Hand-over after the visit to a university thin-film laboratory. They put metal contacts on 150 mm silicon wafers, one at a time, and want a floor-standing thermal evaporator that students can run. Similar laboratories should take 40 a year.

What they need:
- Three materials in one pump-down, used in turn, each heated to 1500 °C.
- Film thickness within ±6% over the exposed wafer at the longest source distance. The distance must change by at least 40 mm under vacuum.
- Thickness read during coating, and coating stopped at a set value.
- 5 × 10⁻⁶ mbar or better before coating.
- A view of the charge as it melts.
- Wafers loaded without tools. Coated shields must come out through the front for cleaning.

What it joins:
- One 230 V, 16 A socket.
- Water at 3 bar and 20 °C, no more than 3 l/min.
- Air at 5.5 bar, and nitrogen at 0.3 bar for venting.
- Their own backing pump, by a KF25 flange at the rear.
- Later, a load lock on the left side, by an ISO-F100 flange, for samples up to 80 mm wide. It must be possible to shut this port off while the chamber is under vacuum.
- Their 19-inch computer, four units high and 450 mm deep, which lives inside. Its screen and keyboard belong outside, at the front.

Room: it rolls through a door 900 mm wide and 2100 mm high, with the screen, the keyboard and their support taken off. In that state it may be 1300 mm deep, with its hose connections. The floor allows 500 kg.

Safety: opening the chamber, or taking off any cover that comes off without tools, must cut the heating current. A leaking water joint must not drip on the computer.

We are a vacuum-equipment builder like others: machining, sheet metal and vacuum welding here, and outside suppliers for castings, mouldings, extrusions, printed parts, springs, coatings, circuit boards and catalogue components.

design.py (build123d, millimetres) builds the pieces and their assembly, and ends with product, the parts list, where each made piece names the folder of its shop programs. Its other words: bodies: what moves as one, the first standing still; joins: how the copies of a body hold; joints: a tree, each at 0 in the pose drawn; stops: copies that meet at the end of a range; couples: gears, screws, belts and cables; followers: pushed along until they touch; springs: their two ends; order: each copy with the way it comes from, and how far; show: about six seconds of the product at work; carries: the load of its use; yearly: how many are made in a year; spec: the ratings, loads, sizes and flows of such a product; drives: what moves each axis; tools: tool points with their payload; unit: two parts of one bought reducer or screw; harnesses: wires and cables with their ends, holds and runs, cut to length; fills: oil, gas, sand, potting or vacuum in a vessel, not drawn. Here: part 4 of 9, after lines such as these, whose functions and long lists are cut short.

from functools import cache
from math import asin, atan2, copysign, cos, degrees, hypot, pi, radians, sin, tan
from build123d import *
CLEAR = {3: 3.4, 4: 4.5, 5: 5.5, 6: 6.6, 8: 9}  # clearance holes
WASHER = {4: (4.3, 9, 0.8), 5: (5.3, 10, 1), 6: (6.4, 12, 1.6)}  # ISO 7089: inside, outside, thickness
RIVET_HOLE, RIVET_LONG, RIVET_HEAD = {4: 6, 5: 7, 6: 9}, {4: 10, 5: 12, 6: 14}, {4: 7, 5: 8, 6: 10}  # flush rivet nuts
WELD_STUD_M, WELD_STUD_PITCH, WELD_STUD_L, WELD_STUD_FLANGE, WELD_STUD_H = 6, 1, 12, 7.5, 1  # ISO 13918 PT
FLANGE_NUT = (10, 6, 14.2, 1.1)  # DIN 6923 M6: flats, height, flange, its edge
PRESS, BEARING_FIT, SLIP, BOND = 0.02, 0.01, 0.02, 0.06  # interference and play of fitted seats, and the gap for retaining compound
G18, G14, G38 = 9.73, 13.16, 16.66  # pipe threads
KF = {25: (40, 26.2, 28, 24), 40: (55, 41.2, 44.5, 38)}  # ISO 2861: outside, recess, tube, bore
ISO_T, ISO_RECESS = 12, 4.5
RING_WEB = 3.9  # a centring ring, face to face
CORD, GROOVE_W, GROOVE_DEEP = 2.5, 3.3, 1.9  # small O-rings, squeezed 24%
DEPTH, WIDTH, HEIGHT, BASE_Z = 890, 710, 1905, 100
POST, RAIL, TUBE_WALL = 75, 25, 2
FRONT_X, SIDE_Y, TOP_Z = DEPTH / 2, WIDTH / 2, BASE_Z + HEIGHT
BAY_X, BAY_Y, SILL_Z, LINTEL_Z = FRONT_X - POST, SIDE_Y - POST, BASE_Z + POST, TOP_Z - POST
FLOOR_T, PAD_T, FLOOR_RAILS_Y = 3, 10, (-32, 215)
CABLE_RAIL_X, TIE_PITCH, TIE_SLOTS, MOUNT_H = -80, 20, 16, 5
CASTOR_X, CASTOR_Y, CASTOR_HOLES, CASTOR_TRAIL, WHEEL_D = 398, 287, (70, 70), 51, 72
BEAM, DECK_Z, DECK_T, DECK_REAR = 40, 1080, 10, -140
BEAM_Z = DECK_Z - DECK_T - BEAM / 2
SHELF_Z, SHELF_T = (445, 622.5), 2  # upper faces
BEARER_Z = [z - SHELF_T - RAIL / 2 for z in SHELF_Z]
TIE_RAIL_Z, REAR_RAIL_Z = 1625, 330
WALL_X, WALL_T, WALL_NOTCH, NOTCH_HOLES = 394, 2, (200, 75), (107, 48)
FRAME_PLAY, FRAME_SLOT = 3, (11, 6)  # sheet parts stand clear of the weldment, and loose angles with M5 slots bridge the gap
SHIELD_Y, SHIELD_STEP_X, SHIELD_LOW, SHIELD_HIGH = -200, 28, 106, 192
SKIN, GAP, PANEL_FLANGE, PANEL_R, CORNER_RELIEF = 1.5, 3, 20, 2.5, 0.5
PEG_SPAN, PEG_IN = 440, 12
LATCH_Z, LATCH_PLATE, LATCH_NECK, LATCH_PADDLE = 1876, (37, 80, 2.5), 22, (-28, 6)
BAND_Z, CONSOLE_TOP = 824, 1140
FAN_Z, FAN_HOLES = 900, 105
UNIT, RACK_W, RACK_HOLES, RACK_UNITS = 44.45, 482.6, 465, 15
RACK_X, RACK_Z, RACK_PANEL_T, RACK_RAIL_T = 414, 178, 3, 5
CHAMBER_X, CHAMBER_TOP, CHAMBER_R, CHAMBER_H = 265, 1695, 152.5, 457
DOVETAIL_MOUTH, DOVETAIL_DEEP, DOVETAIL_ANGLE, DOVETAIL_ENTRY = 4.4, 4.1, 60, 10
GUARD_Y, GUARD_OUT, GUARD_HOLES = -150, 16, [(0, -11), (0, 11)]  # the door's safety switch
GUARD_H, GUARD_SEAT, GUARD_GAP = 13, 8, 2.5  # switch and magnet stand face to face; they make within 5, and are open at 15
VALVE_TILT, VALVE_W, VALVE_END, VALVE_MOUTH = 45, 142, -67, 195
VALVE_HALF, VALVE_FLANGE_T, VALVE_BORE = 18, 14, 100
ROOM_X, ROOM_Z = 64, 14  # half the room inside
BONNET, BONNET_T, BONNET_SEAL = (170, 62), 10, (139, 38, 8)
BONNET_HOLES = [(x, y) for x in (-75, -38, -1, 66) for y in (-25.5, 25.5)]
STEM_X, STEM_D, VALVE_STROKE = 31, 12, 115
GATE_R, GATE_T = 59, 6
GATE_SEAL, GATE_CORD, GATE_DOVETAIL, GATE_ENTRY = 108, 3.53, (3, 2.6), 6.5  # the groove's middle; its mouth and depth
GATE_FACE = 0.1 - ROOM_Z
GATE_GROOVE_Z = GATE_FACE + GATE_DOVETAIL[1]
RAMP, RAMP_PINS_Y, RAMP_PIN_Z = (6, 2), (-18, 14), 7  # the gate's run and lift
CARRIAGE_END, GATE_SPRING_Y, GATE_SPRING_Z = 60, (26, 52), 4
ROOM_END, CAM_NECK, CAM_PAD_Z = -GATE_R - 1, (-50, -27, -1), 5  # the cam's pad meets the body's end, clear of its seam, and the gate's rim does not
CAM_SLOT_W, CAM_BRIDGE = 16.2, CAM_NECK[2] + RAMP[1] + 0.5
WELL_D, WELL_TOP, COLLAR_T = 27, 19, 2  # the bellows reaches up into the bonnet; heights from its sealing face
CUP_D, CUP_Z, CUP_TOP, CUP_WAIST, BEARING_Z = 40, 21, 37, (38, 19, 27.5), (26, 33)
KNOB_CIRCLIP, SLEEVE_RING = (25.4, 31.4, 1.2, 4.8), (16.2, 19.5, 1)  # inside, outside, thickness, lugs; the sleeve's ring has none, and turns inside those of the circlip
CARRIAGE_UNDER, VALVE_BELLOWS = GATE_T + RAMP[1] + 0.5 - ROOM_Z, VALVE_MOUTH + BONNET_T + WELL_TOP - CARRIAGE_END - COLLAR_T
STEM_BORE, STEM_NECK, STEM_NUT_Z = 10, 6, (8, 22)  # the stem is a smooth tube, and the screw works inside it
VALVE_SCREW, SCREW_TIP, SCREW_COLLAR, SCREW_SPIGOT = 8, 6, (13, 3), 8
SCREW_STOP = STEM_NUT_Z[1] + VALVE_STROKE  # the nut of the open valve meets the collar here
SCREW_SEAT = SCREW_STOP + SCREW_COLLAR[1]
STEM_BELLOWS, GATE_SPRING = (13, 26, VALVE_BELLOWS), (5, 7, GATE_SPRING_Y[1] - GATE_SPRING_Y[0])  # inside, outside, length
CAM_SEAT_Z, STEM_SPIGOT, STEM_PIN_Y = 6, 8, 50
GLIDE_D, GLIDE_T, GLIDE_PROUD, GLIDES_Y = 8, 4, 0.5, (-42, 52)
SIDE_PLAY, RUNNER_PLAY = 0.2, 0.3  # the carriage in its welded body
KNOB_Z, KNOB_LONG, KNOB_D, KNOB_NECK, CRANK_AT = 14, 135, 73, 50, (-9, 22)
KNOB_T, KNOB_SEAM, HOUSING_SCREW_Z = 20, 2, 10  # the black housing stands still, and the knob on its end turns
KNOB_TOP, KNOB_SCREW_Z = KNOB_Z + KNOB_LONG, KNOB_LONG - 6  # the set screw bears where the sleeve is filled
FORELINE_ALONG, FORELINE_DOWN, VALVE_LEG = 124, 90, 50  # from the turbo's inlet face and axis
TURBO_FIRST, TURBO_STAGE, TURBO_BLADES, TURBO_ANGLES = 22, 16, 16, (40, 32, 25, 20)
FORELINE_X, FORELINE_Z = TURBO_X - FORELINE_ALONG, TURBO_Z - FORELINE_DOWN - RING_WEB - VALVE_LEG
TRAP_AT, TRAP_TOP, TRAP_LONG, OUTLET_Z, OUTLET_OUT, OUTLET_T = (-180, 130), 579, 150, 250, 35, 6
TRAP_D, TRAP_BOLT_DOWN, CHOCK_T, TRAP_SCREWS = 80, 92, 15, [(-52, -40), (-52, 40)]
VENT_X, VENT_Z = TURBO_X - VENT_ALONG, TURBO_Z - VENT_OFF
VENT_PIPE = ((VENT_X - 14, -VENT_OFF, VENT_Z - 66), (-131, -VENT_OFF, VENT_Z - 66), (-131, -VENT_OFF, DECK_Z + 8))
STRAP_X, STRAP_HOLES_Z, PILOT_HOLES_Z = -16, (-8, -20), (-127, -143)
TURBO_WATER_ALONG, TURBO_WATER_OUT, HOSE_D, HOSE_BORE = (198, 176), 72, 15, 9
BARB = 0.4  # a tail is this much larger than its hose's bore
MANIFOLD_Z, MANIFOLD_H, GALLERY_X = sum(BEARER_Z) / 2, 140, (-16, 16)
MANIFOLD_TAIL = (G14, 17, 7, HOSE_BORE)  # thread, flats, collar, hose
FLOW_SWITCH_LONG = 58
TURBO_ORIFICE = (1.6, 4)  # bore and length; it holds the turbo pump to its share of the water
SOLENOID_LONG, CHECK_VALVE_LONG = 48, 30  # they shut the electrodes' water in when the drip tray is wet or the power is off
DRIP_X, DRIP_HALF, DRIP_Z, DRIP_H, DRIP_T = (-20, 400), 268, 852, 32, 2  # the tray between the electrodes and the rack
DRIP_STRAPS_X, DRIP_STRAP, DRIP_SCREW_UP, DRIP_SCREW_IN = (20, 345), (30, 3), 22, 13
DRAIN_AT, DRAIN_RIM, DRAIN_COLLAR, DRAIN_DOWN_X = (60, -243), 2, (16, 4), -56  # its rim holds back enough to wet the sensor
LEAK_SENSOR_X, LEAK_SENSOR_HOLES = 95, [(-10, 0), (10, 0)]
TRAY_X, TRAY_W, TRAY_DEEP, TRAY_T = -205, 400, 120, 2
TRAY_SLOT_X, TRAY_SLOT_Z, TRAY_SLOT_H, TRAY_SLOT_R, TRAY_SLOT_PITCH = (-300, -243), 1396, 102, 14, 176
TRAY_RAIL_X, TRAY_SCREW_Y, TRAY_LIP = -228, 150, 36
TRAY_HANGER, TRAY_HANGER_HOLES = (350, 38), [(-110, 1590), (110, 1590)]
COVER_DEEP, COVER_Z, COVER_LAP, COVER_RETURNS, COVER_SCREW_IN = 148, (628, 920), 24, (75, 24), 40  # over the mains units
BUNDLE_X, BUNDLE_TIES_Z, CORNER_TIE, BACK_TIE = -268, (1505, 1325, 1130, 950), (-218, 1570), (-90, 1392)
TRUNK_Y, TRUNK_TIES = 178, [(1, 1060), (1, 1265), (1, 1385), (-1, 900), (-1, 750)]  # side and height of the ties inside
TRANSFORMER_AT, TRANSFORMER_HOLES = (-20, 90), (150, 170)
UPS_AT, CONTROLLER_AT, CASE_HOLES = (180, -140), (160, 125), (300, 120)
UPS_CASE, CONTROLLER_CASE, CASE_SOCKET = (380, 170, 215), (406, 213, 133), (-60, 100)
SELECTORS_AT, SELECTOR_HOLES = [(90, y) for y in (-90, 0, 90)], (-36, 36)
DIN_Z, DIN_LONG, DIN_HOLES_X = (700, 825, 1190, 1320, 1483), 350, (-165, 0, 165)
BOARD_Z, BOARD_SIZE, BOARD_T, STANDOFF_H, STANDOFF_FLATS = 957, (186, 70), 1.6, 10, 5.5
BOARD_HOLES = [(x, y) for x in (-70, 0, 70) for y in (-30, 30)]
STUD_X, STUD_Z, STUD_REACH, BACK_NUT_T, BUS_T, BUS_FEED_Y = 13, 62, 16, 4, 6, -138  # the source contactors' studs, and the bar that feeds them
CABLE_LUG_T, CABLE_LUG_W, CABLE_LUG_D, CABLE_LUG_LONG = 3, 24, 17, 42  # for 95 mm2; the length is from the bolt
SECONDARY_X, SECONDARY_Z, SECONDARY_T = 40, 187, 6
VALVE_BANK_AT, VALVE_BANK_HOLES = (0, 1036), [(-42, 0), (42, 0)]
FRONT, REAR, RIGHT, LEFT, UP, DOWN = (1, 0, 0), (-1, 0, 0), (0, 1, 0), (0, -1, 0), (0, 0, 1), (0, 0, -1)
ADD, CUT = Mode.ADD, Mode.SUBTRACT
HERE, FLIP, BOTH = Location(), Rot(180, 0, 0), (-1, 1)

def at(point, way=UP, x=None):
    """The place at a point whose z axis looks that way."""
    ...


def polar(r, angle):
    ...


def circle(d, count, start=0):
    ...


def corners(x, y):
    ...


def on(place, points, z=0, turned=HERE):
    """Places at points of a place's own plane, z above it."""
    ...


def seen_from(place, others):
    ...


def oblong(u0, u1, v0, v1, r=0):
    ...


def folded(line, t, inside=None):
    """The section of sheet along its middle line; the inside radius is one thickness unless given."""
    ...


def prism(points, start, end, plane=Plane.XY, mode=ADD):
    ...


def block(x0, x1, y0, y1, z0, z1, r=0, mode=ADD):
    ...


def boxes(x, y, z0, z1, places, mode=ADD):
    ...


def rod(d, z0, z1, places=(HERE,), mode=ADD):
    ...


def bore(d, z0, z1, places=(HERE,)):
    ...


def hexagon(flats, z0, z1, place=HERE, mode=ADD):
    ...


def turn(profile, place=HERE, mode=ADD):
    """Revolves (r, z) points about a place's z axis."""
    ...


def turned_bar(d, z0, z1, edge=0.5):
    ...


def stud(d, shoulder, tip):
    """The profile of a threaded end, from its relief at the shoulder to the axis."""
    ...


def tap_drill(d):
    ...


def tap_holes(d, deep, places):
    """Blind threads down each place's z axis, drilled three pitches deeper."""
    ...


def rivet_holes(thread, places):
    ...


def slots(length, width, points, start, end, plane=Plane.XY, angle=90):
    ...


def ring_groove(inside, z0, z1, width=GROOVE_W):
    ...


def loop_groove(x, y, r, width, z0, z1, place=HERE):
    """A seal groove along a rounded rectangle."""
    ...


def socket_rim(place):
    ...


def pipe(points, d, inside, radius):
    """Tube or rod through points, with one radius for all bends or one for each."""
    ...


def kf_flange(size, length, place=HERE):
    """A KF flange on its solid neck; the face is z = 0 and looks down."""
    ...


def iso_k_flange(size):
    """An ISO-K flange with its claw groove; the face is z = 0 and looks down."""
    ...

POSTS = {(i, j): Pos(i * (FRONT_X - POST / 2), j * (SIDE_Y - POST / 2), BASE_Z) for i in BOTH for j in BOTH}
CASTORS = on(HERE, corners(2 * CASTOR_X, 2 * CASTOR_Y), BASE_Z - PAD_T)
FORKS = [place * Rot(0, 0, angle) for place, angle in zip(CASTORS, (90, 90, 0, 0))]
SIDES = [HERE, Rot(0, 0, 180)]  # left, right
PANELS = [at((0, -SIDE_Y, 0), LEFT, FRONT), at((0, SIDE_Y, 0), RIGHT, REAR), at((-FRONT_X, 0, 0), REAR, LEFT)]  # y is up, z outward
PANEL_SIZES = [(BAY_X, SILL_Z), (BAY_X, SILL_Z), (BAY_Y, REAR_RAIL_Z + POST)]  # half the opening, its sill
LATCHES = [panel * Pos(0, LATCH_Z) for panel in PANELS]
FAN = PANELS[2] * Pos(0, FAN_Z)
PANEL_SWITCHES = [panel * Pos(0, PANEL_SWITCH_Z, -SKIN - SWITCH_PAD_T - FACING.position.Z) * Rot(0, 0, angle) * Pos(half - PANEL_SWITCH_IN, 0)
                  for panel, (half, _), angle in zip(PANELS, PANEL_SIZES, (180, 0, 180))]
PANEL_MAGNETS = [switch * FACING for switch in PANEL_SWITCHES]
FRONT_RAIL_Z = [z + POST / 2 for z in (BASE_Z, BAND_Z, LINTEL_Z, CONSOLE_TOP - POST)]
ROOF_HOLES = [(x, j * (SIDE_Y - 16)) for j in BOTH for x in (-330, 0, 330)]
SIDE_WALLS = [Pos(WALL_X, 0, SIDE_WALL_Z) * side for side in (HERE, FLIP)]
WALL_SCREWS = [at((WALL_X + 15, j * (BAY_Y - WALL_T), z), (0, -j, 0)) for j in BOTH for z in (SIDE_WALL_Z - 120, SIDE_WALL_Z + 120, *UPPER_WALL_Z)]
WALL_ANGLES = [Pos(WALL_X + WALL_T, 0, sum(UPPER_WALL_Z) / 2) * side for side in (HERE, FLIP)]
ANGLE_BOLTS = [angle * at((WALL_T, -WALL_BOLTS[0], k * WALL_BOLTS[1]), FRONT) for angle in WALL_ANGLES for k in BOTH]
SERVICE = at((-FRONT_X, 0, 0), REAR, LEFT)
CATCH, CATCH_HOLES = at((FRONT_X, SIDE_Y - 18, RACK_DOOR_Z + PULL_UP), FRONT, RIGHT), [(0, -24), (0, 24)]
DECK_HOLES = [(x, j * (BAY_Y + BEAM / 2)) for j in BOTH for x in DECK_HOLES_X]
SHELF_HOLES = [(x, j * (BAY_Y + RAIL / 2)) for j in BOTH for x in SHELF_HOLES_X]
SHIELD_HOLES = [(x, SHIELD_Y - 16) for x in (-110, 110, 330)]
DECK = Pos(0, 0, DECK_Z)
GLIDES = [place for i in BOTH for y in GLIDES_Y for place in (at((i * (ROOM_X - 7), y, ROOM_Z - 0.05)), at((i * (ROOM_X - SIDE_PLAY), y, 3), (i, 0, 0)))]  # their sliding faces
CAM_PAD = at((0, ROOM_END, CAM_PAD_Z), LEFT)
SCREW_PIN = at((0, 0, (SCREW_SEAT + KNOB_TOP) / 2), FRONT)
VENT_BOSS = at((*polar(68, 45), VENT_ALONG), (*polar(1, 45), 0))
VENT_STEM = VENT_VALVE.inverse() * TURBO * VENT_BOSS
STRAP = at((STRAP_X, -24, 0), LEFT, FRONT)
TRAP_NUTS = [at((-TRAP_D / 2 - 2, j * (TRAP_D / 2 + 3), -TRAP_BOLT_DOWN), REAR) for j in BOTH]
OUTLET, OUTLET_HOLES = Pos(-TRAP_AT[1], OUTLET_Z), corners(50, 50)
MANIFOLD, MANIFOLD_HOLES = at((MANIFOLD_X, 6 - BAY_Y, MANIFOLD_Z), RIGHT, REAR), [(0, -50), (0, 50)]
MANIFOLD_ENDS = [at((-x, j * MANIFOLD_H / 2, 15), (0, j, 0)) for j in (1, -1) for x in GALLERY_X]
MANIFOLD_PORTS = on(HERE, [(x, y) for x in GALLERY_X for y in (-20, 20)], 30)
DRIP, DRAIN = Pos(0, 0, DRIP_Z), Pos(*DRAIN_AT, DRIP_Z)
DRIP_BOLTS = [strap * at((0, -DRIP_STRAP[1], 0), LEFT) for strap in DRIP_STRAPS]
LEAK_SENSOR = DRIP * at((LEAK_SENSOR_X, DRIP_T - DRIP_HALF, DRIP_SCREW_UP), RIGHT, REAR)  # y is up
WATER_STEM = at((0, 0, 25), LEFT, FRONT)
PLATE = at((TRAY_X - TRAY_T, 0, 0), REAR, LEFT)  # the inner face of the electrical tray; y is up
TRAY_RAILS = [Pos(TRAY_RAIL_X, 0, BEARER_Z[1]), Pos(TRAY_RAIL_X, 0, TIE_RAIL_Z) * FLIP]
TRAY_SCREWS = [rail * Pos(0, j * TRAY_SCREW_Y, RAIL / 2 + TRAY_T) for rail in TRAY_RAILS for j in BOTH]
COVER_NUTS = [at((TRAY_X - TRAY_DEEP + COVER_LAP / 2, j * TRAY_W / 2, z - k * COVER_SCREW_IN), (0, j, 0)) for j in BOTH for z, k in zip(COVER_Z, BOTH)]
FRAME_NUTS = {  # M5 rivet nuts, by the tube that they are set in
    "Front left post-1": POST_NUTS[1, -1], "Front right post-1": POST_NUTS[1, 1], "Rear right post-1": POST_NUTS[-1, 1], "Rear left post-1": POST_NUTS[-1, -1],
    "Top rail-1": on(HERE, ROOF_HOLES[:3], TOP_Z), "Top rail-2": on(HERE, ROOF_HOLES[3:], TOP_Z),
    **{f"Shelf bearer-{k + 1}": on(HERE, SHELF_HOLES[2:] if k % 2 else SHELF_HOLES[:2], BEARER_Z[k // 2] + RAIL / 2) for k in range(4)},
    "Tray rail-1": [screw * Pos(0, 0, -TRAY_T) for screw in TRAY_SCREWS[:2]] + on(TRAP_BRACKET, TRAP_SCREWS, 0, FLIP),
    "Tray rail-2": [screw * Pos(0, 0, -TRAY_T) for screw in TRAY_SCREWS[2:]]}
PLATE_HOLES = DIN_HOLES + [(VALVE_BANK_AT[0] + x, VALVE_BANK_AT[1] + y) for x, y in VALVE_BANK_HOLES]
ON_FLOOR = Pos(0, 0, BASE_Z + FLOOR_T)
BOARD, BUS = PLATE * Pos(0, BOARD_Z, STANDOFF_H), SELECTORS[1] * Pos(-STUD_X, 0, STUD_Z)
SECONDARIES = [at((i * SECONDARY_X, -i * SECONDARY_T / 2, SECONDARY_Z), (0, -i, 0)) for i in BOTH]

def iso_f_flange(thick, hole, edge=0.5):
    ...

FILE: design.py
# ---- Gate valve


@cache
def make_valve_half():
    with BuildPart() as half:
        prism([(-VALVE_W / 2, VALVE_END, 9), (VALVE_W / 2, VALVE_END, 9), (VALVE_W / 2, VALVE_MOUTH), (-VALVE_W / 2, VALVE_MOUTH)], -VALVE_HALF, 0)
        block(-ROOM_X, ROOM_X, ROOM_END, VALVE_MOUTH + 20, -ROOM_Z, 0, 8.5, CUT)
        bore(VALVE_BORE, -VALVE_HALF, 0)
    return half.part


@cache
def make_valve_flange():
    with BuildPart() as flange:
        iso_f_flange(VALVE_FLANGE_T, 8)
        bore(VALVE_BORE, 0, VALVE_FLANGE_T)
    return flange.part


@cache
def make_blank_flange():
    with BuildPart() as blank:
        iso_f_flange(ISO_T, CLEAR[8], 0.8)
    return blank.part


@cache
def make_valve_mouth():
    with BuildPart() as mouth:
        block(-BONNET[0] / 2, BONNET[0] / 2, -BONNET[1] / 2, BONNET[1] / 2, -BONNET_T, 0, 4)
        block(-ROOM_X - 1.5, ROOM_X + 1.5, -ROOM_Z - 1.5, ROOM_Z + 1.5, -BONNET_T, 0, 4.5, CUT)
        bore(5, -BONNET_T, 0, BONNET_HOLES)
    return mouth.part


@cache
def make_bonnet():
    stem = Pos(STEM_X, 0)
    with BuildPart() as bonnet:
        block(-BONNET[0] / 2, BONNET[0] / 2, -BONNET[1] / 2, BONNET[1] / 2, 0, BONNET_T, 4)
        rod(CUP_D, BONNET_T, CUP_WAIST[1], [stem])
        rod(CUP_WAIST[0], CUP_WAIST[1], CUP_Z, [stem])
        loop_groove(*BONNET_SEAL, GROOVE_W, 0, GROOVE_DEEP)
        bore(CLEAR[5], 0, BONNET_T, BONNET_HOLES)
        bore(WELL_D, 0, CUP_Z, [stem])
    return bonnet.part


@cache
def make_bearing_cup():
    """The bellows is welded to its spigot on the bench, and the cup then to the bonnet, in the waist that the housing's screw enters."""
    spigot, waist, r = WELL_D / 2 - SLIP, CUP_WAIST[0] / 2, CUP_D / 2
    with BuildPart() as cup:
        turn([(0, WELL_TOP), (spigot, WELL_TOP, -0.3), (spigot, CUP_Z), (waist, CUP_Z), (waist, CUP_WAIST[2]), (r, CUP_WAIST[2]), (r, CUP_TOP, -0.5), (0, CUP_TOP)])
        bore(STEM_D + 0.5, WELL_TOP, CUP_TOP)
        bore(25, WELL_TOP + 3, CUP_TOP)
        bore(30 - BEARING_FIT, BEARING_Z[0], CUP_TOP)  # bearing 6903
        bore(KNOB_CIRCLIP[1], BEARING_Z[1], BEARING_Z[1] + 1.3)  # DIN 472
    return cup.part


@cache
def make_gate():
    """The lips of a dovetail groove keep the seal on the gate when it leaves the seat."""
    boss, back = (10 - SLIP) / 2, GATE_T - ROOM_Z
    r, mouth = GATE_SEAL / 2, GATE_DOVETAIL[0] / 2
    root = mouth + GATE_DOVETAIL[1] / tan(radians(DOVETAIL_ANGLE))
    with BuildPart() as gate:
        turn([(0, GATE_FACE), (GATE_R, GATE_FACE, -0.5), (GATE_R, back, -0.5), (boss, back), (boss, CAM_SEAT_Z - 3.2, -0.5), (0, CAM_SEAT_Z - 3.2)])
        turn([(r - mouth, GATE_FACE), (r + mouth, GATE_FACE), (r + root, GATE_GROOVE_Z), (r - root, GATE_GROOVE_Z)], mode=CUT)
        bore(GATE_ENTRY, GATE_FACE, GATE_GROOVE_Z, [(0, -r)])  # lets the cutter in, and vents the groove
        tap_holes(5, 8.5, [(0, 0, CAM_SEAT_Z - 3.2)])
    return gate.part


@cache
def make_gate_cam():
    """It rides on the carriage's two pins, in slots that press the gate onto the seat once the pad in its nose meets the body's end."""
    (run, lift), (start, end, neck) = RAMP, CAM_NECK
    back, top, nose = GATE_T - ROOM_Z, ROOM_Z - lift - 0.5, ROOM_END + GLIDE_PROUD
    with BuildPart() as cam:
        prism([(nose, back), (32, back), (32, top), (end, top), (end, neck, 3.5), (start, neck, 3.5), (start, top), (nose, top)], -8, 8, Plane.YZ)
        bore(GLIDE_D, -GLIDE_T, 0, [CAM_PAD])
        slots(hypot(run, lift) + 5.1, 5.1, [(y + run / 2, RAMP_PIN_Z - lift / 2) for y in RAMP_PINS_Y], -8, 8, Plane.YZ, -degrees(atan2(lift, run)))
        bore(8.5, 0, 6, [at((0, GATE_SPRING_Y[0], GATE_SPRING_Z), RIGHT)])
        bore(10, back, CAM_SEAT_Z - 3)
        bore(CLEAR[5], back, top)
        bore(9.5, CAM_SEAT_Z, top)
    return cam.part


@cache
def make_glide():
    with BuildPart() as glide:
        turned_bar(GLIDE_D + 0.08, -GLIDE_T, 0, 0.4)
        bore(2, -GLIDE_T, 0)  # vent
    return glide.part


@cache
def make_gate_carriage():
    x, z, under = ROOM_X - SIDE_PLAY - GLIDE_PROUD, ROOM_Z - 0.05, CARRIAGE_UNDER
    pins = [at((0, y, RAMP_PIN_Z), FRONT) for y in RAMP_PINS_Y]
    with BuildPart() as carriage:
        block(-x, x, -48, CARRIAGE_END, RUNNER_PLAY - ROOM_Z, z - GLIDE_PROUD, 1)
        block(-GATE_R - 1, GATE_R + 1, -48, CARRIAGE_END, -z, under, mode=CUT)  # leaves two runners
        block(-CAM_SLOT_W / 2, CAM_SLOT_W / 2, CAM_NECK[1] - RAMP[0] - 4, 44, under, z, 3.5, CUT)
        block(-CAM_SLOT_W / 2, CAM_SLOT_W / 2, -48, CAM_NECK[1], under, CAM_BRIDGE, mode=CUT)  # bridges the cam's neck
        for x0 in (-54, 20):
            block(x0, x0 + 34, -36, 34, under, z, 6.5, CUT)
        bore(5 - PRESS, -20, 20, pins)
        bore(5.5, 20, ROOM_X, pins)
        block(-5.2, 5.2, 36, GATE_SPRING_Y[1], GATE_SPRING_Z - 4.25, z, 1.7, CUT)  # spring seat
        bore(STEM_SPIGOT, 34 - CARRIAGE_END, 0, [at((STEM_X, CARRIAGE_END, 0), RIGHT)])
        bore(3, under, z, [(STEM_X, STEM_PIN_Y)])
        bore(GLIDE_D, -GLIDE_T, 0, GLIDES)
    return carriage.part


@cache
def make_stem_collar():
    """The stem's solid foot: it closes the bellows, and is pinned in the carriage."""
    spigot, rim, plug = STEM_SPIGOT / 2 - SLIP, STEM_BELLOWS[1] / 2, STEM_BORE / 2 - 0.05
    with BuildPart() as collar:
        turn([(0, -18), (spigot, -18, -0.5), (spigot, 0), (rim, 0), (rim, COLLAR_T), (STEM_D / 2, COLLAR_T), (STEM_D / 2, STEM_NECK), (plug, STEM_NECK),
              (plug, STEM_NECK + 4, -0.5), (0, STEM_NECK + 4)])
        bore(3, -STEM_D, STEM_D, [at((0, 0, STEM_PIN_Y - CARRIAGE_END), RIGHT)])
    return collar.part


@cache
def make_stem_nut():
    """Silver soldered into the stem's upper end, on which its head bears."""
    (low, top), plug = STEM_NUT_Z, STEM_BORE / 2 - 0.05
    with BuildPart() as nut:
        turn([(0, low), (plug, low), (plug, WELL_TOP), (STEM_D / 2, WELL_TOP), (STEM_D / 2, top, -0.5), (0, top)])
        bore(VALVE_SCREW, low, top)
    return nut.part


@cache
def make_valve_screw():
    """Its collar bears the closing thrust on the drive sleeve's shoulder, and a cross pin in the spigot turns it."""
    collar, spigot = SCREW_COLLAR[0] / 2 - 0.1, SCREW_SPIGOT / 2 - SLIP
    with BuildPart() as screw:
        turn([(0, KNOB_TOP), (spigot, KNOB_TOP, -0.5), (spigot, SCREW_SEAT), (collar, SCREW_SEAT, -0.3), (collar, SCREW_STOP, -0.3)] + stud(VALVE_SCREW, SCREW_STOP, SCREW_TIP))
        bore(3, -spigot, spigot, [SCREW_PIN])
    return screw.part


@cache
def make_drive_sleeve():
    """It carries the screw's thrust down to the bearing, and the stem rises inside it."""
    seat, spigot, (low, top) = (17 + BEARING_FIT) / 2, (17 - SLIP) / 2, BEARING_Z  # for bearing 6903, and for the knob
    with BuildPart() as sleeve:
        turn([(0, low - 3), (10.5, low - 3, -0.5), (10.5, low), (seat, low), (seat, top + 2.5), (spigot, top + 3), (spigot, KNOB_TOP, -0.5), (0, KNOB_TOP)])
        ring_groove(SLEEVE_RING[0], top, top + 1.1)  # DIN 471
        bore(SCREW_COLLAR[0], low - 3, SCREW_SEAT)
        bore(SCREW_SPIGOT, SCREW_SEAT, KNOB_TOP)
        bore(3, -spigot, spigot, [SCREW_PIN])
        boxes(10, 1, -4, 4, [(0, 8.5, KNOB_Z + KNOB_SCREW_Z)], CUT)
    return sleeve.part


@cache
def make_valve_housing():
    """Its upper end steadies the drive sleeve."""
    r, neck, seat, seam, end = KNOB_D / 2, KNOB_NECK / 2, CUP_D / 2 + 0.05, KNOB_LONG - KNOB_T - KNOB_SEAM, KNOB_LONG - KNOB_T - 0.5
    with BuildPart() as housing:
        turn([(seat, 0, -0.5), (neck, 0), (neck, 26, 20), (r, 63, 30), (r, seam), (r - 0.8, seam), (r - 0.8, end), (8.6, end), (8.6, end - 15), (10, end - 15),
              (10, CUP_TOP - KNOB_Z), (seat, CUP_TOP - KNOB_Z)])
        bore(6, 0, neck, [at((0, 0, HOUSING_SCREW_Z), LEFT)])
    return housing.part


@cache
def make_valve_knob():
    r, low = KNOB_D / 2, KNOB_LONG - KNOB_T
    with BuildPart() as knob:
        turn([(8.5, low), (r, low, -0.5), (r, KNOB_LONG, 2), (8.5, KNOB_LONG)])
        bore(6, 0, r, [at((0, 0, KNOB_SCREW_Z), RIGHT)])
        tap_holes(6, 12, [(*CRANK_AT, KNOB_LONG)])
    return knob.part


@cache
def make_crank_pin():
    with BuildPart() as pin:
        turn([(0, 58), (6, 58, 2), (6, 0)] + stud(6, 0, -10))
    return pin.part


@cache
def make_circlip(inside, outside, t, lug=0):
    """A bore circlip's lugs stand inward beside the gap; a spiral ring's two open turns are drawn as one"""
    gap = outside / 10
    with BuildPart() as clip:
        rod(outside, 0, t)
        bore(inside, 0, t)
        if lug:
            block(0, inside / 2, -gap - lug, gap + lug, 0, t)
            bore(outside - 2 * lug, 0, t)
        block(0, outside, -gap, gap, 0, t, mode=CUT)
    return clip.part


# ---- Pumping line


def turbo_blades(r, behind, hand):
    """Rotor and stator blades lean opposite ways, and lie flatter from stage to stage."""
    return [Rot(0, 0, k * 360 / TURBO_BLADES) * Pos(r, 0, TURBO_FIRST + row * TURBO_STAGE + behind) * Rot(hand * angle, 0, 0)
            for row, angle in enumerate(TURBO_ANGLES) for k in range(TURBO_BLADES)]


@cache
def make_turbo_case():
    with BuildPart() as case:
        iso_k_flange(100)
        turn([(0, ISO_T), (57, ISO_T), (57, 22), (62, 22), (62, 31), (61, 32), (62, 33), (62, 85), (63, 85), (63, 108), (0, 108)])
        rod(16, -10, 0, [VENT_BOSS])
        bore(100, 0, 108)
        boxes(28, 6, -0.4, 0.4, turbo_blades(37, TURBO_STAGE / 2, -1))  # stator
        bore(G18, -20, 0, [VENT_BOSS])
    return case.part


@cache
def make_turbo_foot():
    port = at((FORELINE_DOWN, 0, FORELINE_ALONG), REAR)
    with BuildPart() as foot:
        turn([(0, 108), (64, 108), (64, 141, 3), (50, 141), (50, 215, 3), (0, 215)])
        block(35, 91, -48, 48, 163, 215, 3)  # drive electronics
        block(-22, 16, 40, 62, 166, 210)  # cooling block
        for along in TURBO_WATER_ALONG:
            rod(15, 55, TURBO_WATER_OUT + 8, [at((8, 0, along), RIGHT)])
            rod(12, 8, 30, [at((0, TURBO_WATER_OUT, along), FRONT)])
            rod(HOSE_BORE + BARB, 30, 50, [at((0, TURBO_WATER_OUT, along), FRONT)])
        kf_flange(25, 35, port)
        bore(22, 0, 60, [port])
        bore(20, 108, FORELINE_ALONG, [(38, 0)])
        bore(12.06, 108, 160)
        bore(24.1, 139.95, 180.05)
    return foot.part


@cache
def make_turbo_rotor():
    with BuildPart() as rotor:
        turn([(0, 14), (20, 14), (20, 106), (6, 106), (6, 140), (12, 140), (12, 180), (0, 180)])
        boxes(31, 9, -0.6, 0.6, turbo_blades(33, 0, 1))
    return rotor.part


@cache
def make_foreline_valve():
    ports = [at((0, 0, VALVE_LEG), DOWN), at((0, VALVE_LEG, 0), LEFT)]
    with BuildPart() as valve:
        block(-24, 24, -24, 24, -28, 18, 2)
        block(-23, 25, -23, 23, -40, -28, 4)
        turn([(0, -89), (14, -89, -1), (14, -82), (13, -82), (13, -47), (14, -47), (14, -40), (0, -40)])  # air cylinder with its end caps
        rod(7, -45, -40, on(Pos(1, 0), corners(38, 36)))  # heads of the bonnet's screws
        loop_groove(48, 48, 2, 2, -29, -27)
        for port in ports:
            kf_flange(25, 35, port)
        bore(KF[25][3], 0, VALVE_LEG + 14, ports[:1])
        bore(22, 0, VALVE_LEG, ports[1:])
        bore(4, -8, 0, on(STRAP, [(0, z) for z in STRAP_HOLES_Z]))
    return valve.part


@cache
def make_pilot_strap():
    with BuildPart() as strap:
        block(-7.5, 7.5, PILOT_HOLES_Z[1] - 8, 0, 0, 2, 2)
        bore(CLEAR[4], 0, 2, [(0, z) for z in STRAP_HOLES_Z + PILOT_HOLES_Z])
    return strap.part


@cache
def make_pilot_valve():
    with BuildPart() as valve:
        block(-21, 21, -150, -120, 0, 22, 1)
        rod(14, 22, 36, [(0, -138)])
        rod(10, 0, 30, [at((0, -138, 30), LEFT)])
        hexagon(11, 18, 27, at((0, -138, 30), LEFT, FRONT))
        bore(3.2, 16, 22, [(0, -125)])
        bore(4, 0, 8, [(0, z) for z in PILOT_HOLES_Z])
    return valve.part


@cache
def make_vent_valve():
    head, elbow = at((0, 0, 0), (0, *polar(1, 155)), FRONT), at((0, 0, VENT_PIPE[0][2] - VENT_Z), REAR)
    with BuildPart() as valve:
        block(-11, 11, -12, 12, -14, 12, 3)
        rod(G18, -6, 52, [VENT_STEM])
        hexagon(14, 0, 8, VENT_STEM)
        turn([(0, 0), (9, 0), (9, 25), (20.5, 25), (20.5, 55, 2), (0, 55)], head)  # air actuator
        turn(oblong(19.7, 21, 46, 47), head, CUT)  # seam of its cap
        rod(5, 55, 56.5, on(head, [(0, 0)] + circle(31, 3, 105)))
        rod(9, -66, -14)
        for z in (-30, -52):
            hexagon(14, z, z + 12)
        boxes(12, 12, -72, -60, [HERE])
        hexagon(11, 6, 22, elbow)
        bore(6, 14, 22, [elbow])
    return valve.part


@cache
def make_gas_bulkhead(grip):
    with BuildPart() as union:
        hexagon(15, 0, 8)
        rod(12, -grip - 14, 16)
        bore(4, -grip - 14, 16)
        bore(6, 8, 16)
        bore(6, -grip - 14, -grip - 8)
    return union.part


@cache
def make_foreline_hose():
    start, end = (0, 0, 0), (TRAP_AT[0] - FORELINE_X, TRAP_AT[1] - VALVE_LEG - RING_WEB, TRAP_TOP + RING_WEB - FORELINE_Z)
    ends = [at(start, RIGHT), at(end, UP)]
    with BuildPart() as hose:
        for place in ends:
            kf_flange(25, 20, place)
        bore(KF[25][3], 0, 20, ends)
        pipe([(0, 20, 0), (0, end[1], 0), (*end[:2], 0), (*end[:2], end[2] + 20)], 30, KF[25][3], 45)
    return hose.part


@cache
def make_foreline_trap():
    with BuildPart() as trap:
        kf_flange(25, 25)
        kf_flange(25, 25, at((0, 0, TRAP_LONG), DOWN))
        turn([(0, 25), (40, 25, 8), (40, TRAP_LONG - 25, 8), (0, TRAP_LONG - 25)])
        bore(KF[25][3], 0, TRAP_LONG)
        bore(74, 32, TRAP_LONG - 32)
    return trap.part


@cache
def make_trap_bracket():
    back = -TRAP_D / 2 - 1
    with BuildPart() as bracket:
        prism(folded([(back - 19, -1), (back, -1), (back, -TRAP_BOLT_DOWN - 18)], 2), -55, 55, Plane.XZ)
        bore(CLEAR[5], -2, 0, TRAP_SCREWS)
        bore(CLEAR[6], -2, 0, TRAP_NUTS)
    return bracket.part


@cache
def make_trap_chock():
    """It lies between the bracket and the trap's can, under a nut of the U-bolt; the can's axis is z."""
    r = TRAP_D / 2
    with BuildPart() as chock:
        block(-r, -r / 2, r / 2, r + 13, -CHOCK_T / 2, CHOCK_T / 2)
        bore(TRAP_D, -CHOCK_T, CHOCK_T)
        bore(CLEAR[6], 0, r / 2, [at((-r, r + 3, 0), FRONT)])
    return chock.part


@cache
def make_u_bolt():
    r = TRAP_D / 2 + 3
    with BuildPart() as bolt:
        with Locations(Pos(0, 0, -TRAP_BOLT_DOWN) * Rot(0, 0, -90)):
            Torus(r, 3, major_angle=180, align=None)
        rod(6, 1 - r, 12, TRAP_NUTS)
    return bolt.part


@cache
def make_weld_stub():
    with BuildPart() as stub:
        kf_flange(25, 20)
        bore(KF[25][3], 0, 20)
    return stub.part


@cache
def make_outlet_plate():
    with BuildPart() as plate:
        block(-34, 34, -34, 34, -OUTLET_T, 0, 5)
        bore(KF[25][2] + 0.2, -OUTLET_T, 0)
        bore(5, -OUTLET_T, 0, OUTLET_HOLES)
    return plate.part


@cache
def make_gauge_adapter():
    with BuildPart() as adapter:
        iso_k_flange(63)
        kf_flange(25, 44 - ISO_T, at((0, 0, 44), DOWN))
        bore(KF[25][3], 0, 44)
    return adapter.part


@cache
def make_pirani_gauge():
    with BuildPart() as gauge:
        kf_flange(25, 20)
        block(-22, 16, -16, 16, 20, 62, 4)
        block(-45, -22, -8, 8, 24, 52)  # plug
        bore(14, 0, 30)
    return gauge.part


# ---- Water


@cache
def make_water_bulkhead():
    with BuildPart() as bulkhead:
        hexagon(25, 0, 10)
        rod(20, -POST - 14, 0)
        rod(HOSE_BORE + BARB, -POST - 34, -POST - 14)
        bore(G38, 0.5, 10)
        bore(7, -POST - 34, 10)
    return bulkhead.part


@cache
def make_water_valve():
    with BuildPart() as valve:
        rod(G38, -9, 0)
        hexagon(23, 0, 50)
        bore(G38, 41, 50)
        bore(8, -9, 50)
        bore(16.06, -6.03, 6.03, [WATER_STEM])
        bore(6.06, 0, 12, [WATER_STEM])
    return valve.part


@cache
def make_water_handle():
    with BuildPart() as handle:
        rod(16, -6, 6)
        bore(8, -8, 8, [at((0, 0, 0), FRONT)])
        rod(6, 6, 13)
        prism([(-19, -4, 2), (-2, -9, 6), (12, -6, 3), (12, 6, 3), (-2, 9, 6), (-19, 4, 2)], 12, 20)
    return handle.part


@cache
def make_hose_tail(thread, flats, collar, tail):
    with BuildPart() as fitting:
        rod(thread, -8, collar)
        hexagon(flats, 0, 7)
        rod(tail + BARB, collar, collar + 20)
        bore(tail - 2.5, -8, collar + 20)
    return fitting.part


@cache
def make_orifice_tail():
    d, long = TURBO_ORIFICE
    with BuildPart() as orifice_tail:
        add(make_hose_tail(*MANIFOLD_TAIL))
        rod(HOSE_BORE, 0, long)
        bore(d, 0, long)
    return orifice_tail.part


@cache
def make_hose_clip():
    with BuildPart() as clip:
        rod(HOSE_D + 1.4, 5, 14)
        block(-6, 6, -HOSE_D / 2 - 5, -HOSE_D / 2, 5, 14)  # worm housing
        bore(HOSE_D - 0.2, 5, 14)
    return clip.part


@cache
def make_manifold():
    with BuildPart() as manifold:
        boxes(60, MANIFOLD_H, 0, 30, [HERE])
        bore(10, -MANIFOLD_H, 0, MANIFOLD_ENDS[:2])
        tap_holes(G14, 12, MANIFOLD_ENDS)
        bore(G18, -8, 0, MANIFOLD_PORTS)
        bore(tap_drill(G18), -15, 0, MANIFOLD_PORTS)
        bore(CLEAR[5], 0, 30, MANIFOLD_HOLES)
    return manifold.part


@cache
def make_flow_switch():
    with BuildPart() as switch:
        rod(G18, -5, 0)
        hexagon(19, 0, FLOW_SWITCH_LONG)
        block(8, 18, -5, 5, 12, 46, 1)  # reed contact and thermocouple
        bore(5, -5, FLOW_SWITCH_LONG)
        bore(G18, FLOW_SWITCH_LONG - 7, FLOW_SWITCH_LONG)
    return switch.part


@cache
def make_water_solenoid():
    with BuildPart() as valve:
        rod(G18, -5, 0)
        block(-10, 10, -10, 10, 0, SOLENOID_LONG, 2)
        block(-44, -10, -11, 11, 10, 40, 2)  # coil
        bore(4, -5, SOLENOID_LONG)
        bore(G18, SOLENOID_LONG - 7, SOLENOID_LONG)
    return valve.part


@cache
def make_check_valve():
    with BuildPart() as valve:
        rod(G18, -5, 0)
        hexagon(14, 0, CHECK_VALVE_LONG)
        bore(4, -5, CHECK_VALVE_LONG)
        bore(G18, CHECK_VALVE_LONG - 7, CHECK_VALVE_LONG)
    return valve.part


@cache
def make_drip_tray():
    side, mid = DRIP_HALF - DRIP_T / 2, DRIP_T / 2
    with BuildPart() as tray:
        prism(folded([(-side, DRIP_H), (-side, mid), (side, mid), (side, DRIP_H)], DRIP_T), *DRIP_X, Plane.YZ)
        bore(HOSE_BORE + 1.2, 0, DRIP_T, [DRAIN_AT])
        bore(CLEAR[6], -DRIP_STRAP[1] - DRIP_T, 0, seen_from(DRIP, DRIP_BOLTS))
        bore(CLEAR[4], -DRIP_T, 0, seen_from(DRIP, on(LEAK_SENSOR, LEAK_SENSOR_HOLES)))
    return tray.part


@cache
def make_drip_tray_end():
    with BuildPart() as plate:
        prism([(-DRIP_HALF, 0, 2 * DRIP_T), (DRIP_HALF, 0, 2 * DRIP_T), (DRIP_HALF, DRIP_H), (-DRIP_HALF, DRIP_H)], 0, DRIP_T, Plane.YZ)
    return plate.part


@cache
def make_drip_strap():
    (wide, t), top = DRIP_STRAP, DECK_Z - DECK_T - DRIP_Z - DRIP_SCREW_UP
    with BuildPart() as strap:
        prism(folded([(-t / 2, -10), (-t / 2, top - t / 2), (DRIP_SCREW_IN + 11, top - t / 2)], t), -wide / 2, wide / 2, Plane.YZ)
        bore(CLEAR[5], -t, 0, [at((0, 0, 0), RIGHT), Pos(0, DRIP_SCREW_IN, top)])
    return strap.part


@cache
def make_drain_spigot():
    (collar, t), neck, tail, top = DRAIN_COLLAR, (HOSE_BORE + 1) / 2, (HOSE_BORE + BARB) / 2, DRIP_T + DRAIN_RIM
    with BuildPart() as spigot:
        turn([(0, -t - 20), (tail, -t - 20, -0.5), (tail, -t), (collar / 2, -t), (collar / 2, 0), (neck, 0), (neck, top), (0, top)])
        bore(7, -t - 20, top)
    return spigot.part


@cache
def make_leak_sensor():
    """It hangs on the tray's side, z = 0; its two probes end just over the floor."""
    with BuildPart() as sensor:
        block(-17, 17, -10, 22, 0, 16, 2)
        rod(3, 10, DRIP_SCREW_UP - DRIP_T - 0.8, [at((x, 0, 10), LEFT) for x, _ in LEAK_SENSOR_HOLES])
        bore(4, 0, 10, LEAK_SENSOR_HOLES)
    return sensor.part


# ---- Electrics


@cache
def make_cable_lug():
    """A tube, pressed flat at one end; the palm lies on z = 0 and the cable leaves along x."""
    r, half = CABLE_LUG_D / 2, CABLE_LUG_W / 2
    barrel = at((0, 0, r), FRONT)
    with BuildPart() as lug:
        rod(CABLE_LUG_D, 10, CABLE_LUG_LONG, [barrel])
        prism([(10, CABLE_LUG_T), (22, CABLE_LUG_D + 1), (10, CABLE_LUG_D + 1)], -r, r, Plane.XZ, CUT)
        prism([(-11, -half, 8), (10, -half), (20, -5), (20, 5), (10, half), (-11, half, 8)], 0, CABLE_LUG_T)
        bore(8.4, 0, CABLE_LUG_T)
    return lug.part


@cache
def make_transformer():
    with BuildPart() as transformer:
        block(-90, 90, -98, 98, 0, 3, 5)
        block(-96, 96, -45, 45, 3, 165)  # core
        block(-62, 62, -78, 78, 36, 132, 25)  # windings
        boxes(25, SECONDARY_T, 165, SECONDARY_Z + 13, [(i * SECONDARY_X, 0) for i in BOTH])
        bore(CLEAR[8], -SECONDARY_T, 0, SECONDARIES)
        block(-18, 18, 22, 42, 165, 185)  # primary terminals
        bore(CLEAR[8], 0, 3, corners(*TRANSFORMER_HOLES))
    return transformer.part


@cache
def make_unit_case(long, wide, high):
    with BuildPart() as case:
        block(-long / 2, long / 2, -wide / 2, wide / 2, 0, high, 3)
        boxes(4, 4, 20, high - 50, [(long / 2, y) for y in range(-60, 61, 10)], CUT)  # vents
        socket_rim(at((-long / 2, *CASE_SOCKET), REAR, LEFT))
        bore(5, 0, 10, corners(*CASE_HOLES))
    return case.part


@cache
def make_selector():
    with BuildPart() as contactor:
        block(-43, 43, -14, 14, 0, 4, 6)
        turned_bar(56, 0, STUD_Z - BACK_NUT_T, 2)
        bore(8, STUD_Z - STUD_REACH, STUD_Z, [(i * STUD_X, 0) for i in BOTH])
        bore(CLEAR[5], 0, 4, [(x, 0) for x in SELECTOR_HOLES])
    return contactor.part


@cache
def make_selector_stud():
    with BuildPart() as terminal:
        turned_bar(8, -STUD_REACH, STUD_REACH, 0.7)
    return terminal.part


@cache
def make_bus_bar():
    with BuildPart() as bar:
        block(-15, 10, BUS_FEED_Y - 14, SELECTORS_AT[-1][1] + 14, 0, BUS_T, 3)
        bore(CLEAR[8], 0, BUS_T, [(0, BUS_FEED_Y)] + [(0, y) for _, y in SELECTORS_AT])
    return bar.part


@cache
def make_interlock_board():
    x, y = BOARD_SIZE[0] / 2, BOARD_SIZE[1] / 2
    with BuildPart() as board:
        block(-x, x, -y, y, 0, BOARD_T)
        bore(3.2, 0, BOARD_T, BOARD_HOLES)
    return board.part

@cache
def make_rivet_nut(d):
    """As set: its head flush with the tube's face, z = 0, and its thread pulled up to the wall."""
    r, head, end = RIVET_HOLE[d] / 2, RIVET_HEAD[d] / 2, -RIVET_LONG[d]
    with BuildPart() as nut:
        turn([(d / 2, 0), (head, 0), (r, r - head), (r, end, -0.4), (d / 2, end)])
        bore(d + 0.6, -TUBE_WALL, 0)  # the plain neck
    return nut.part


@cache
def make_flange_nut():  # without the teeth under its flange
    flats, high, flange, edge = FLANGE_NUT
    with BuildPart() as nut:
        hexagon(flats, 0, high)
        turn([(0, 0), (flange / 2, 0), (flange / 2, edge), (WELD_STUD_M / 2, high / 2), (0, high / 2)])
        bore(WELD_STUD_M, 0, high)
    return nut.part


@cache
def make_weld_stud():
    up = (Align.CENTER, Align.CENTER, Align.MIN)
    with BuildPart() as weld_stud:
        Cylinder(WELD_STUD_FLANGE / 2, WELD_STUD_H, align=up)
        chamfer(weld_stud.edges().group_by(Axis.Z)[-1], 0.25 * WELD_STUD_H)
        Cylinder(WELD_STUD_M / 2 - 0.33 * WELD_STUD_PITCH, 2, align=up)  # plain neck, where the rolled thread runs out
        with Locations((0, 0, 2)):
            Cylinder(WELD_STUD_M / 2, WELD_STUD_L - 2, align=up)
        chamfer(weld_stud.edges().group_by(Axis.Z)[-1], 0.6 * WELD_STUD_PITCH)
    return weld_stud.part


@cache
def make_standoff():
    up = (Align.CENTER, Align.CENTER, Align.MIN)
    with BuildPart() as standoff:
        Cylinder(0.59 * STANDOFF_FLATS, STANDOFF_H, align=up)
        chamfer(standoff.edges().filter_by(GeomType.CIRCLE), 0.08 * STANDOFF_FLATS)  # turned ends, which cut the hexagon's corners
        with BuildSketch():
            RegularPolygon(STANDOFF_FLATS / 2, 6, major_radius=False, rotation=30)
        extrude(amount=STANDOFF_H, mode=Mode.INTERSECT)
        bore(3, 0, STANDOFF_H)
    return standoff.part


@cache
def make_electrical_tray():
    back, side, rear, bend = TRAY_X - TRAY_T / 2, (TRAY_W - TRAY_T) / 2, TRAY_X - TRAY_DEEP, 1.5 * TRAY_T
    low, top = BEARER_Z[1] + (RAIL + TRAY_T) / 2, TIE_RAIL_Z - (RAIL + TRAY_T) / 2
    with BuildPart() as tray:
        prism(folded([(rear, -side), (back, -side), (back, side), (rear, side)], TRAY_T), low + bend, top - bend)
        prism(folded([(TRAY_X - TRAY_LIP, low), (back, low), (back, top - bend)], TRAY_T), bend - side, side - bend, Plane.XZ)
        for k in range(-2, 2):  # cable slots
            z = TRAY_SLOT_Z + k * TRAY_SLOT_PITCH
            prism(oblong(TRAY_SLOT_X[0] - (50 if k > 0 else 0), TRAY_SLOT_X[1], z - TRAY_SLOT_H / 2, z + TRAY_SLOT_H / 2, TRAY_SLOT_R), -TRAY_W, TRAY_W, Plane.XZ, CUT)
        slots(8, 3, [(BUNDLE_X + x, z) for z in BUNDLE_TIES_Z for x in range(-25, 26, 10)], -TRAY_W, TRAY_W, Plane.XZ)  # for cable ties
        slots(8, 3, [(CORNER_TIE[0], CORNER_TIE[1] + i * 5) for i in BOTH], 0, TRAY_W, Plane.XZ, 0)
        slots(8, 3, [(BACK_TIE[0], BACK_TIE[1] + i * 5) for i in BOTH], TRAY_X - TRAY_T, TRAY_X, Plane.YZ, 0)
        slots(8, 3, [(j * TRUNK_Y + i * 5, z) for j, z in TRUNK_TIES for i in BOTH], TRAY_X - TRAY_T, TRAY_X, Plane.YZ)
        bore(CLEAR[3], -STANDOFF_H - TRAY_T, 0, on(BOARD, BOARD_HOLES))
        bore(CLEAR[5], -TRAY_T, 0, TRAY_SCREWS[:2] + on(PLATE, TRAY_HANGER_HOLES))
        rivet_holes(4, COVER_NUTS)
        bore(CLEAR[4], -TRAY_T, 0, on(PLATE, PLATE_HOLES))
    return tray.part


@cache
def make_tray_hanger():
    """The tray stands on the lower rail; this angle is pushed up to the upper one and then bolted tight."""
    (long, high), back, top = TRAY_HANGER, TRAY_X - 1.5 * TRAY_T, TIE_RAIL_Z - (RAIL + TRAY_T) / 2
    with BuildPart() as hanger:
        prism(folded([(TRAY_X - TRAY_LIP, top), (back, top), (back, top - high)], TRAY_T), -long / 2, long / 2, Plane.XZ)
        slots(*FRAME_SLOT, TRAY_HANGER_HOLES, back - TRAY_T, back + TRAY_T, Plane.YZ)
        slots(*FRAME_SLOT, [(TRAY_RAIL_X, j * TRAY_SCREW_Y) for j in BOTH], top - TRAY_T, top + TRAY_T)
    return hanger.part


@cache
def make_mains_cover():
    """It is screwed over the terminals, breakers, contactor and supply; wires and air pass along the tray's back."""
    back, side, bend, (low, top) = TRAY_X - COVER_DEEP, (TRAY_W + TRAY_T) / 2, 1.5 * TRAY_T, COVER_Z
    half = TRAY_W / 2 - TRAY_T - FRAME_PLAY
    with BuildPart() as cover:
        prism(folded([(TRAY_X - TRAY_DEEP + COVER_LAP, -side), (back, -side), (back, side), (TRAY_X - TRAY_DEEP + COVER_LAP, side)], TRAY_T), low + bend, top - bend)
        prism(folded([(back + COVER_RETURNS[0], low), (back, low), (back, top), (back + COVER_RETURNS[1], top)], TRAY_T), -half, half, Plane.XZ)
        bore(CLEAR[5], 0, TRAY_T, COVER_NUTS)
    return cover.part


@cache
def make_din_rail():
    half = [(13.5, 0), (13.5, 6.5), (17.5, 6.5), (17.5, 7.5), (12.5, 7.5), (12.5, 1)]  # IEC 60715, 35 x 7.5
    with BuildPart() as rail:
        prism(half + [(-y, z) for y, z in half[::-1]], -DIN_LONG / 2, DIN_LONG / 2, Plane.YZ)
        bore(CLEAR[4], 0, 1, [(x, 0) for x in DIN_HOLES_X])
    return rail.part


@cache
def make_din_device(wide, high, deep, pitch=0, sockets=(), toggle=False):
    """A unit that snaps over the rail's lips, with a step for its terminals above and below."""
    half = [(17.55, 7.5), (17.55, 6.45), (16.9, 6.45), (17.55, 4), (high / 2, 4), (high / 2, deep - 18), (high / 2 - 16, deep - 18), (high / 2 - 16, deep)]
    with BuildPart() as device:
        prism(half + [(-y, z) for y, z in half[::-1]], -wide / 2, wide / 2, Plane.YZ)
        if pitch:
            bore(min(7, 0.7 * pitch), deep - 22, deep - 18, GridLocations(pitch, high - 14, int(wide / pitch + 0.01), 2))
        if toggle:
            block(4 - wide / 2, wide / 2 - 4, 2, 9, deep, deep + 8, 2)
        for x, z in sockets:
            socket_rim(at((x, high / 2, z), RIGHT, FRONT))
    return device.part


@cache
def make_valve_bank():
    with BuildPart() as bank:
        block(-48, 48, -30, 30, 0, 20, 2)
        boxes(15, 84, 20, 52, [(x, 8) for x in (-24, -8, 8, 24)])
        bore(CLEAR[4], 0, 20, VALVE_BANK_HOLES)
    return bank.part


@cache
def make_isolator_body():
    with BuildPart() as body:
        block(-32, 32, -32, 32, 2, 8, 4)
        rod(22, -13, 2)
        bore(8.06, -10, 8)
        bore(14.1, -10.05, -3.95)
    return body.part


@cache
def make_isolator_knob():
    with BuildPart() as knob:
        turn([(0, -10), (7, -10), (7, -4), (4, -4), (4, 8.5), (24, 8.5), (24, 14), (0, 14)])
        block(-6, 6, -24, 24, 14, 32, 4)
    return knob.part


@cache
def make_mains_gland():
    with BuildPart() as gland:
        rod(20, -10, 0)
        hexagon(24, 0, 5)
        turn([(0, 5), (11.5, 5), (11.5, 24, 5), (0, 24)])
        bore(11, -10, 24)
    return gland.part


# ---- Where each copy stands
PLACES = {
    "Front left post": [POSTS[1, -1]],
    "Front right post": [POSTS[1, 1]],
    "Rear left post": [POSTS[-1, -1]],
    "Rear right post": [POSTS[-1, 1]],
    "Top rail": [side * Pos(0, RAIL / 2 - SIDE_Y, TOP_Z - POST / 2) for side in SIDES],
    "Front rail": [Pos(FRONT_X - RAIL / 2, 0, z) for z in FRONT_RAIL_Z],
    "Rear rail": [Pos(RAIL / 2 - FRONT_X, 0, z + POST / 2) for z in (BASE_Z, REAR_RAIL_Z, LINTEL_Z)],
    "Vent rail": [side * Pos(0, -SIDE_Y, BASE_Z) for side in SIDES],
    "Floor": [Pos(0, 0, BASE_Z)],
    "Floor rail": on(ON_FLOOR, [(0, y) for y in FLOOR_RAILS_Y], RAIL / 2),
    "Castor pad": CASTORS,
    "Deck beam": [side * Pos(0, -BAY_Y - BEAM / 2, BEAM_Z) for side in SIDES],
    "Shelf bearer": [side * Pos(0, -BAY_Y - RAIL / 2, z) for z in BEARER_Z for side in SIDES],
    "Tie rail": [side * Pos(0, -BAY_Y - RAIL / 2, TIE_RAIL_Z) for side in SIDES],
    "Manifold plate": [MANIFOLD],
    "Tray rail": TRAY_RAILS,
    "Cable rail": [Pos(CABLE_RAIL_X, 0, BEARER_Z[1])],
    "Rack rail": [Pos(RACK_X, 0, RACK_Z + RACK_UNITS * UNIT / 2) * side * Pos(0, -BAY_Y) for side in (HERE, FLIP)],
    "Lower wall": [Pos(WALL_X, 0, CONSOLE_TOP)],
    "Left wall": SIDE_WALLS[:1],
    "Right wall": SIDE_WALLS[1:],
    "Upper wall": [Pos(WALL_X, 0, CHAMBER_TOP)],
    "Wall screw": WALL_SCREWS,
    "Wall angle": WALL_ANGLES,
    "Angle screw": ANGLE_BOLTS,
    "Angle washer": [bolt * FLIP * Pos(0, 0, 2 * WALL_T) for bolt in ANGLE_BOLTS],
    "Angle nut": [bolt * FLIP * Pos(0, 0, 2 * WALL_T + WASHER[5][2]) for bolt in ANGLE_BOLTS],
    "Panel peg": [panel * at((i * PEG_SPAN / 2, sill, -PEG_IN), RIGHT) for panel, (_, sill) in zip(PANELS, PANEL_SIZES) for i in BOTH],
    "Panel stop": [panel * Pos(i * (half - 10), LATCH_Z, -PANEL_FLANGE) for panel, (half, _) in zip(PANELS, PANEL_SIZES) for i in BOTH],
    "Switch pad": PANEL_SWITCHES + PANEL_MAGNETS,
    "Panel switch": PANEL_SWITCHES,
    "Panel magnet": PANEL_MAGNETS,
    "Pad screw": [screw for pad in PANEL_SWITCHES + PANEL_MAGNETS for screw in on(pad, GUARD_HOLES, GUARD_SEAT)],
    "Frame nut": [nut for nuts in FRAME_NUTS.values() for nut in nuts],
    "Deck nut": on(DECK, DECK_HOLES, -DECK_T),
    "Catch nut": on(CATCH, CATCH_HOLES),
    "Castor plate": CASTORS,
    "Castor fork": FORKS,
    "Castor wheel": [fork * at((-CASTOR_TRAIL, 0, WHEEL_D / 2 + PAD_T - BASE_Z), LEFT) for fork in FORKS],
    "Castor bolt": [bolt for castor in CASTORS for bolt in on(castor, corners(*CASTOR_HOLES), -5, FLIP)],
    "Deck": [DECK],
    "Deck screw": on(DECK, DECK_HOLES),
    "Shield": [DECK * Pos(0, SHIELD_Y)],
    "Shield screw": on(DECK, SHIELD_HOLES, 2),
    "Shelf": [Pos(0, 0, z) for z in SHELF_Z],
    "Shelf screw": [screw for z in SHELF_Z for screw in on(HERE, SHELF_HOLES, z)],
    "Left panel": PANELS[:1],
    "Right panel": PANELS[1:2],
    "Rear panel": PANELS[2:],
    "Edge trim": PANELS[:1],
    "Latch housing": LATCHES,
    "Latch lever": LATCHES,
    "Latch spindle": LATCHES,
    "Latch pawl": LATCHES,
    "Latch retainer": [latch * Pos(0, 0, -SKIN) for latch in LATCHES],
    "Fan": [FAN * Pos(0, 0, -SKIN)],
    "Fan screw": on(FAN, corners(FAN_HOLES, FAN_HOLES)),
    "Roof": [Pos(0, 0, TOP_Z)],
    "Roof screw": on(HERE, ROOF_HOLES, TOP_Z + SKIN),
    "Service panel": [SERVICE],
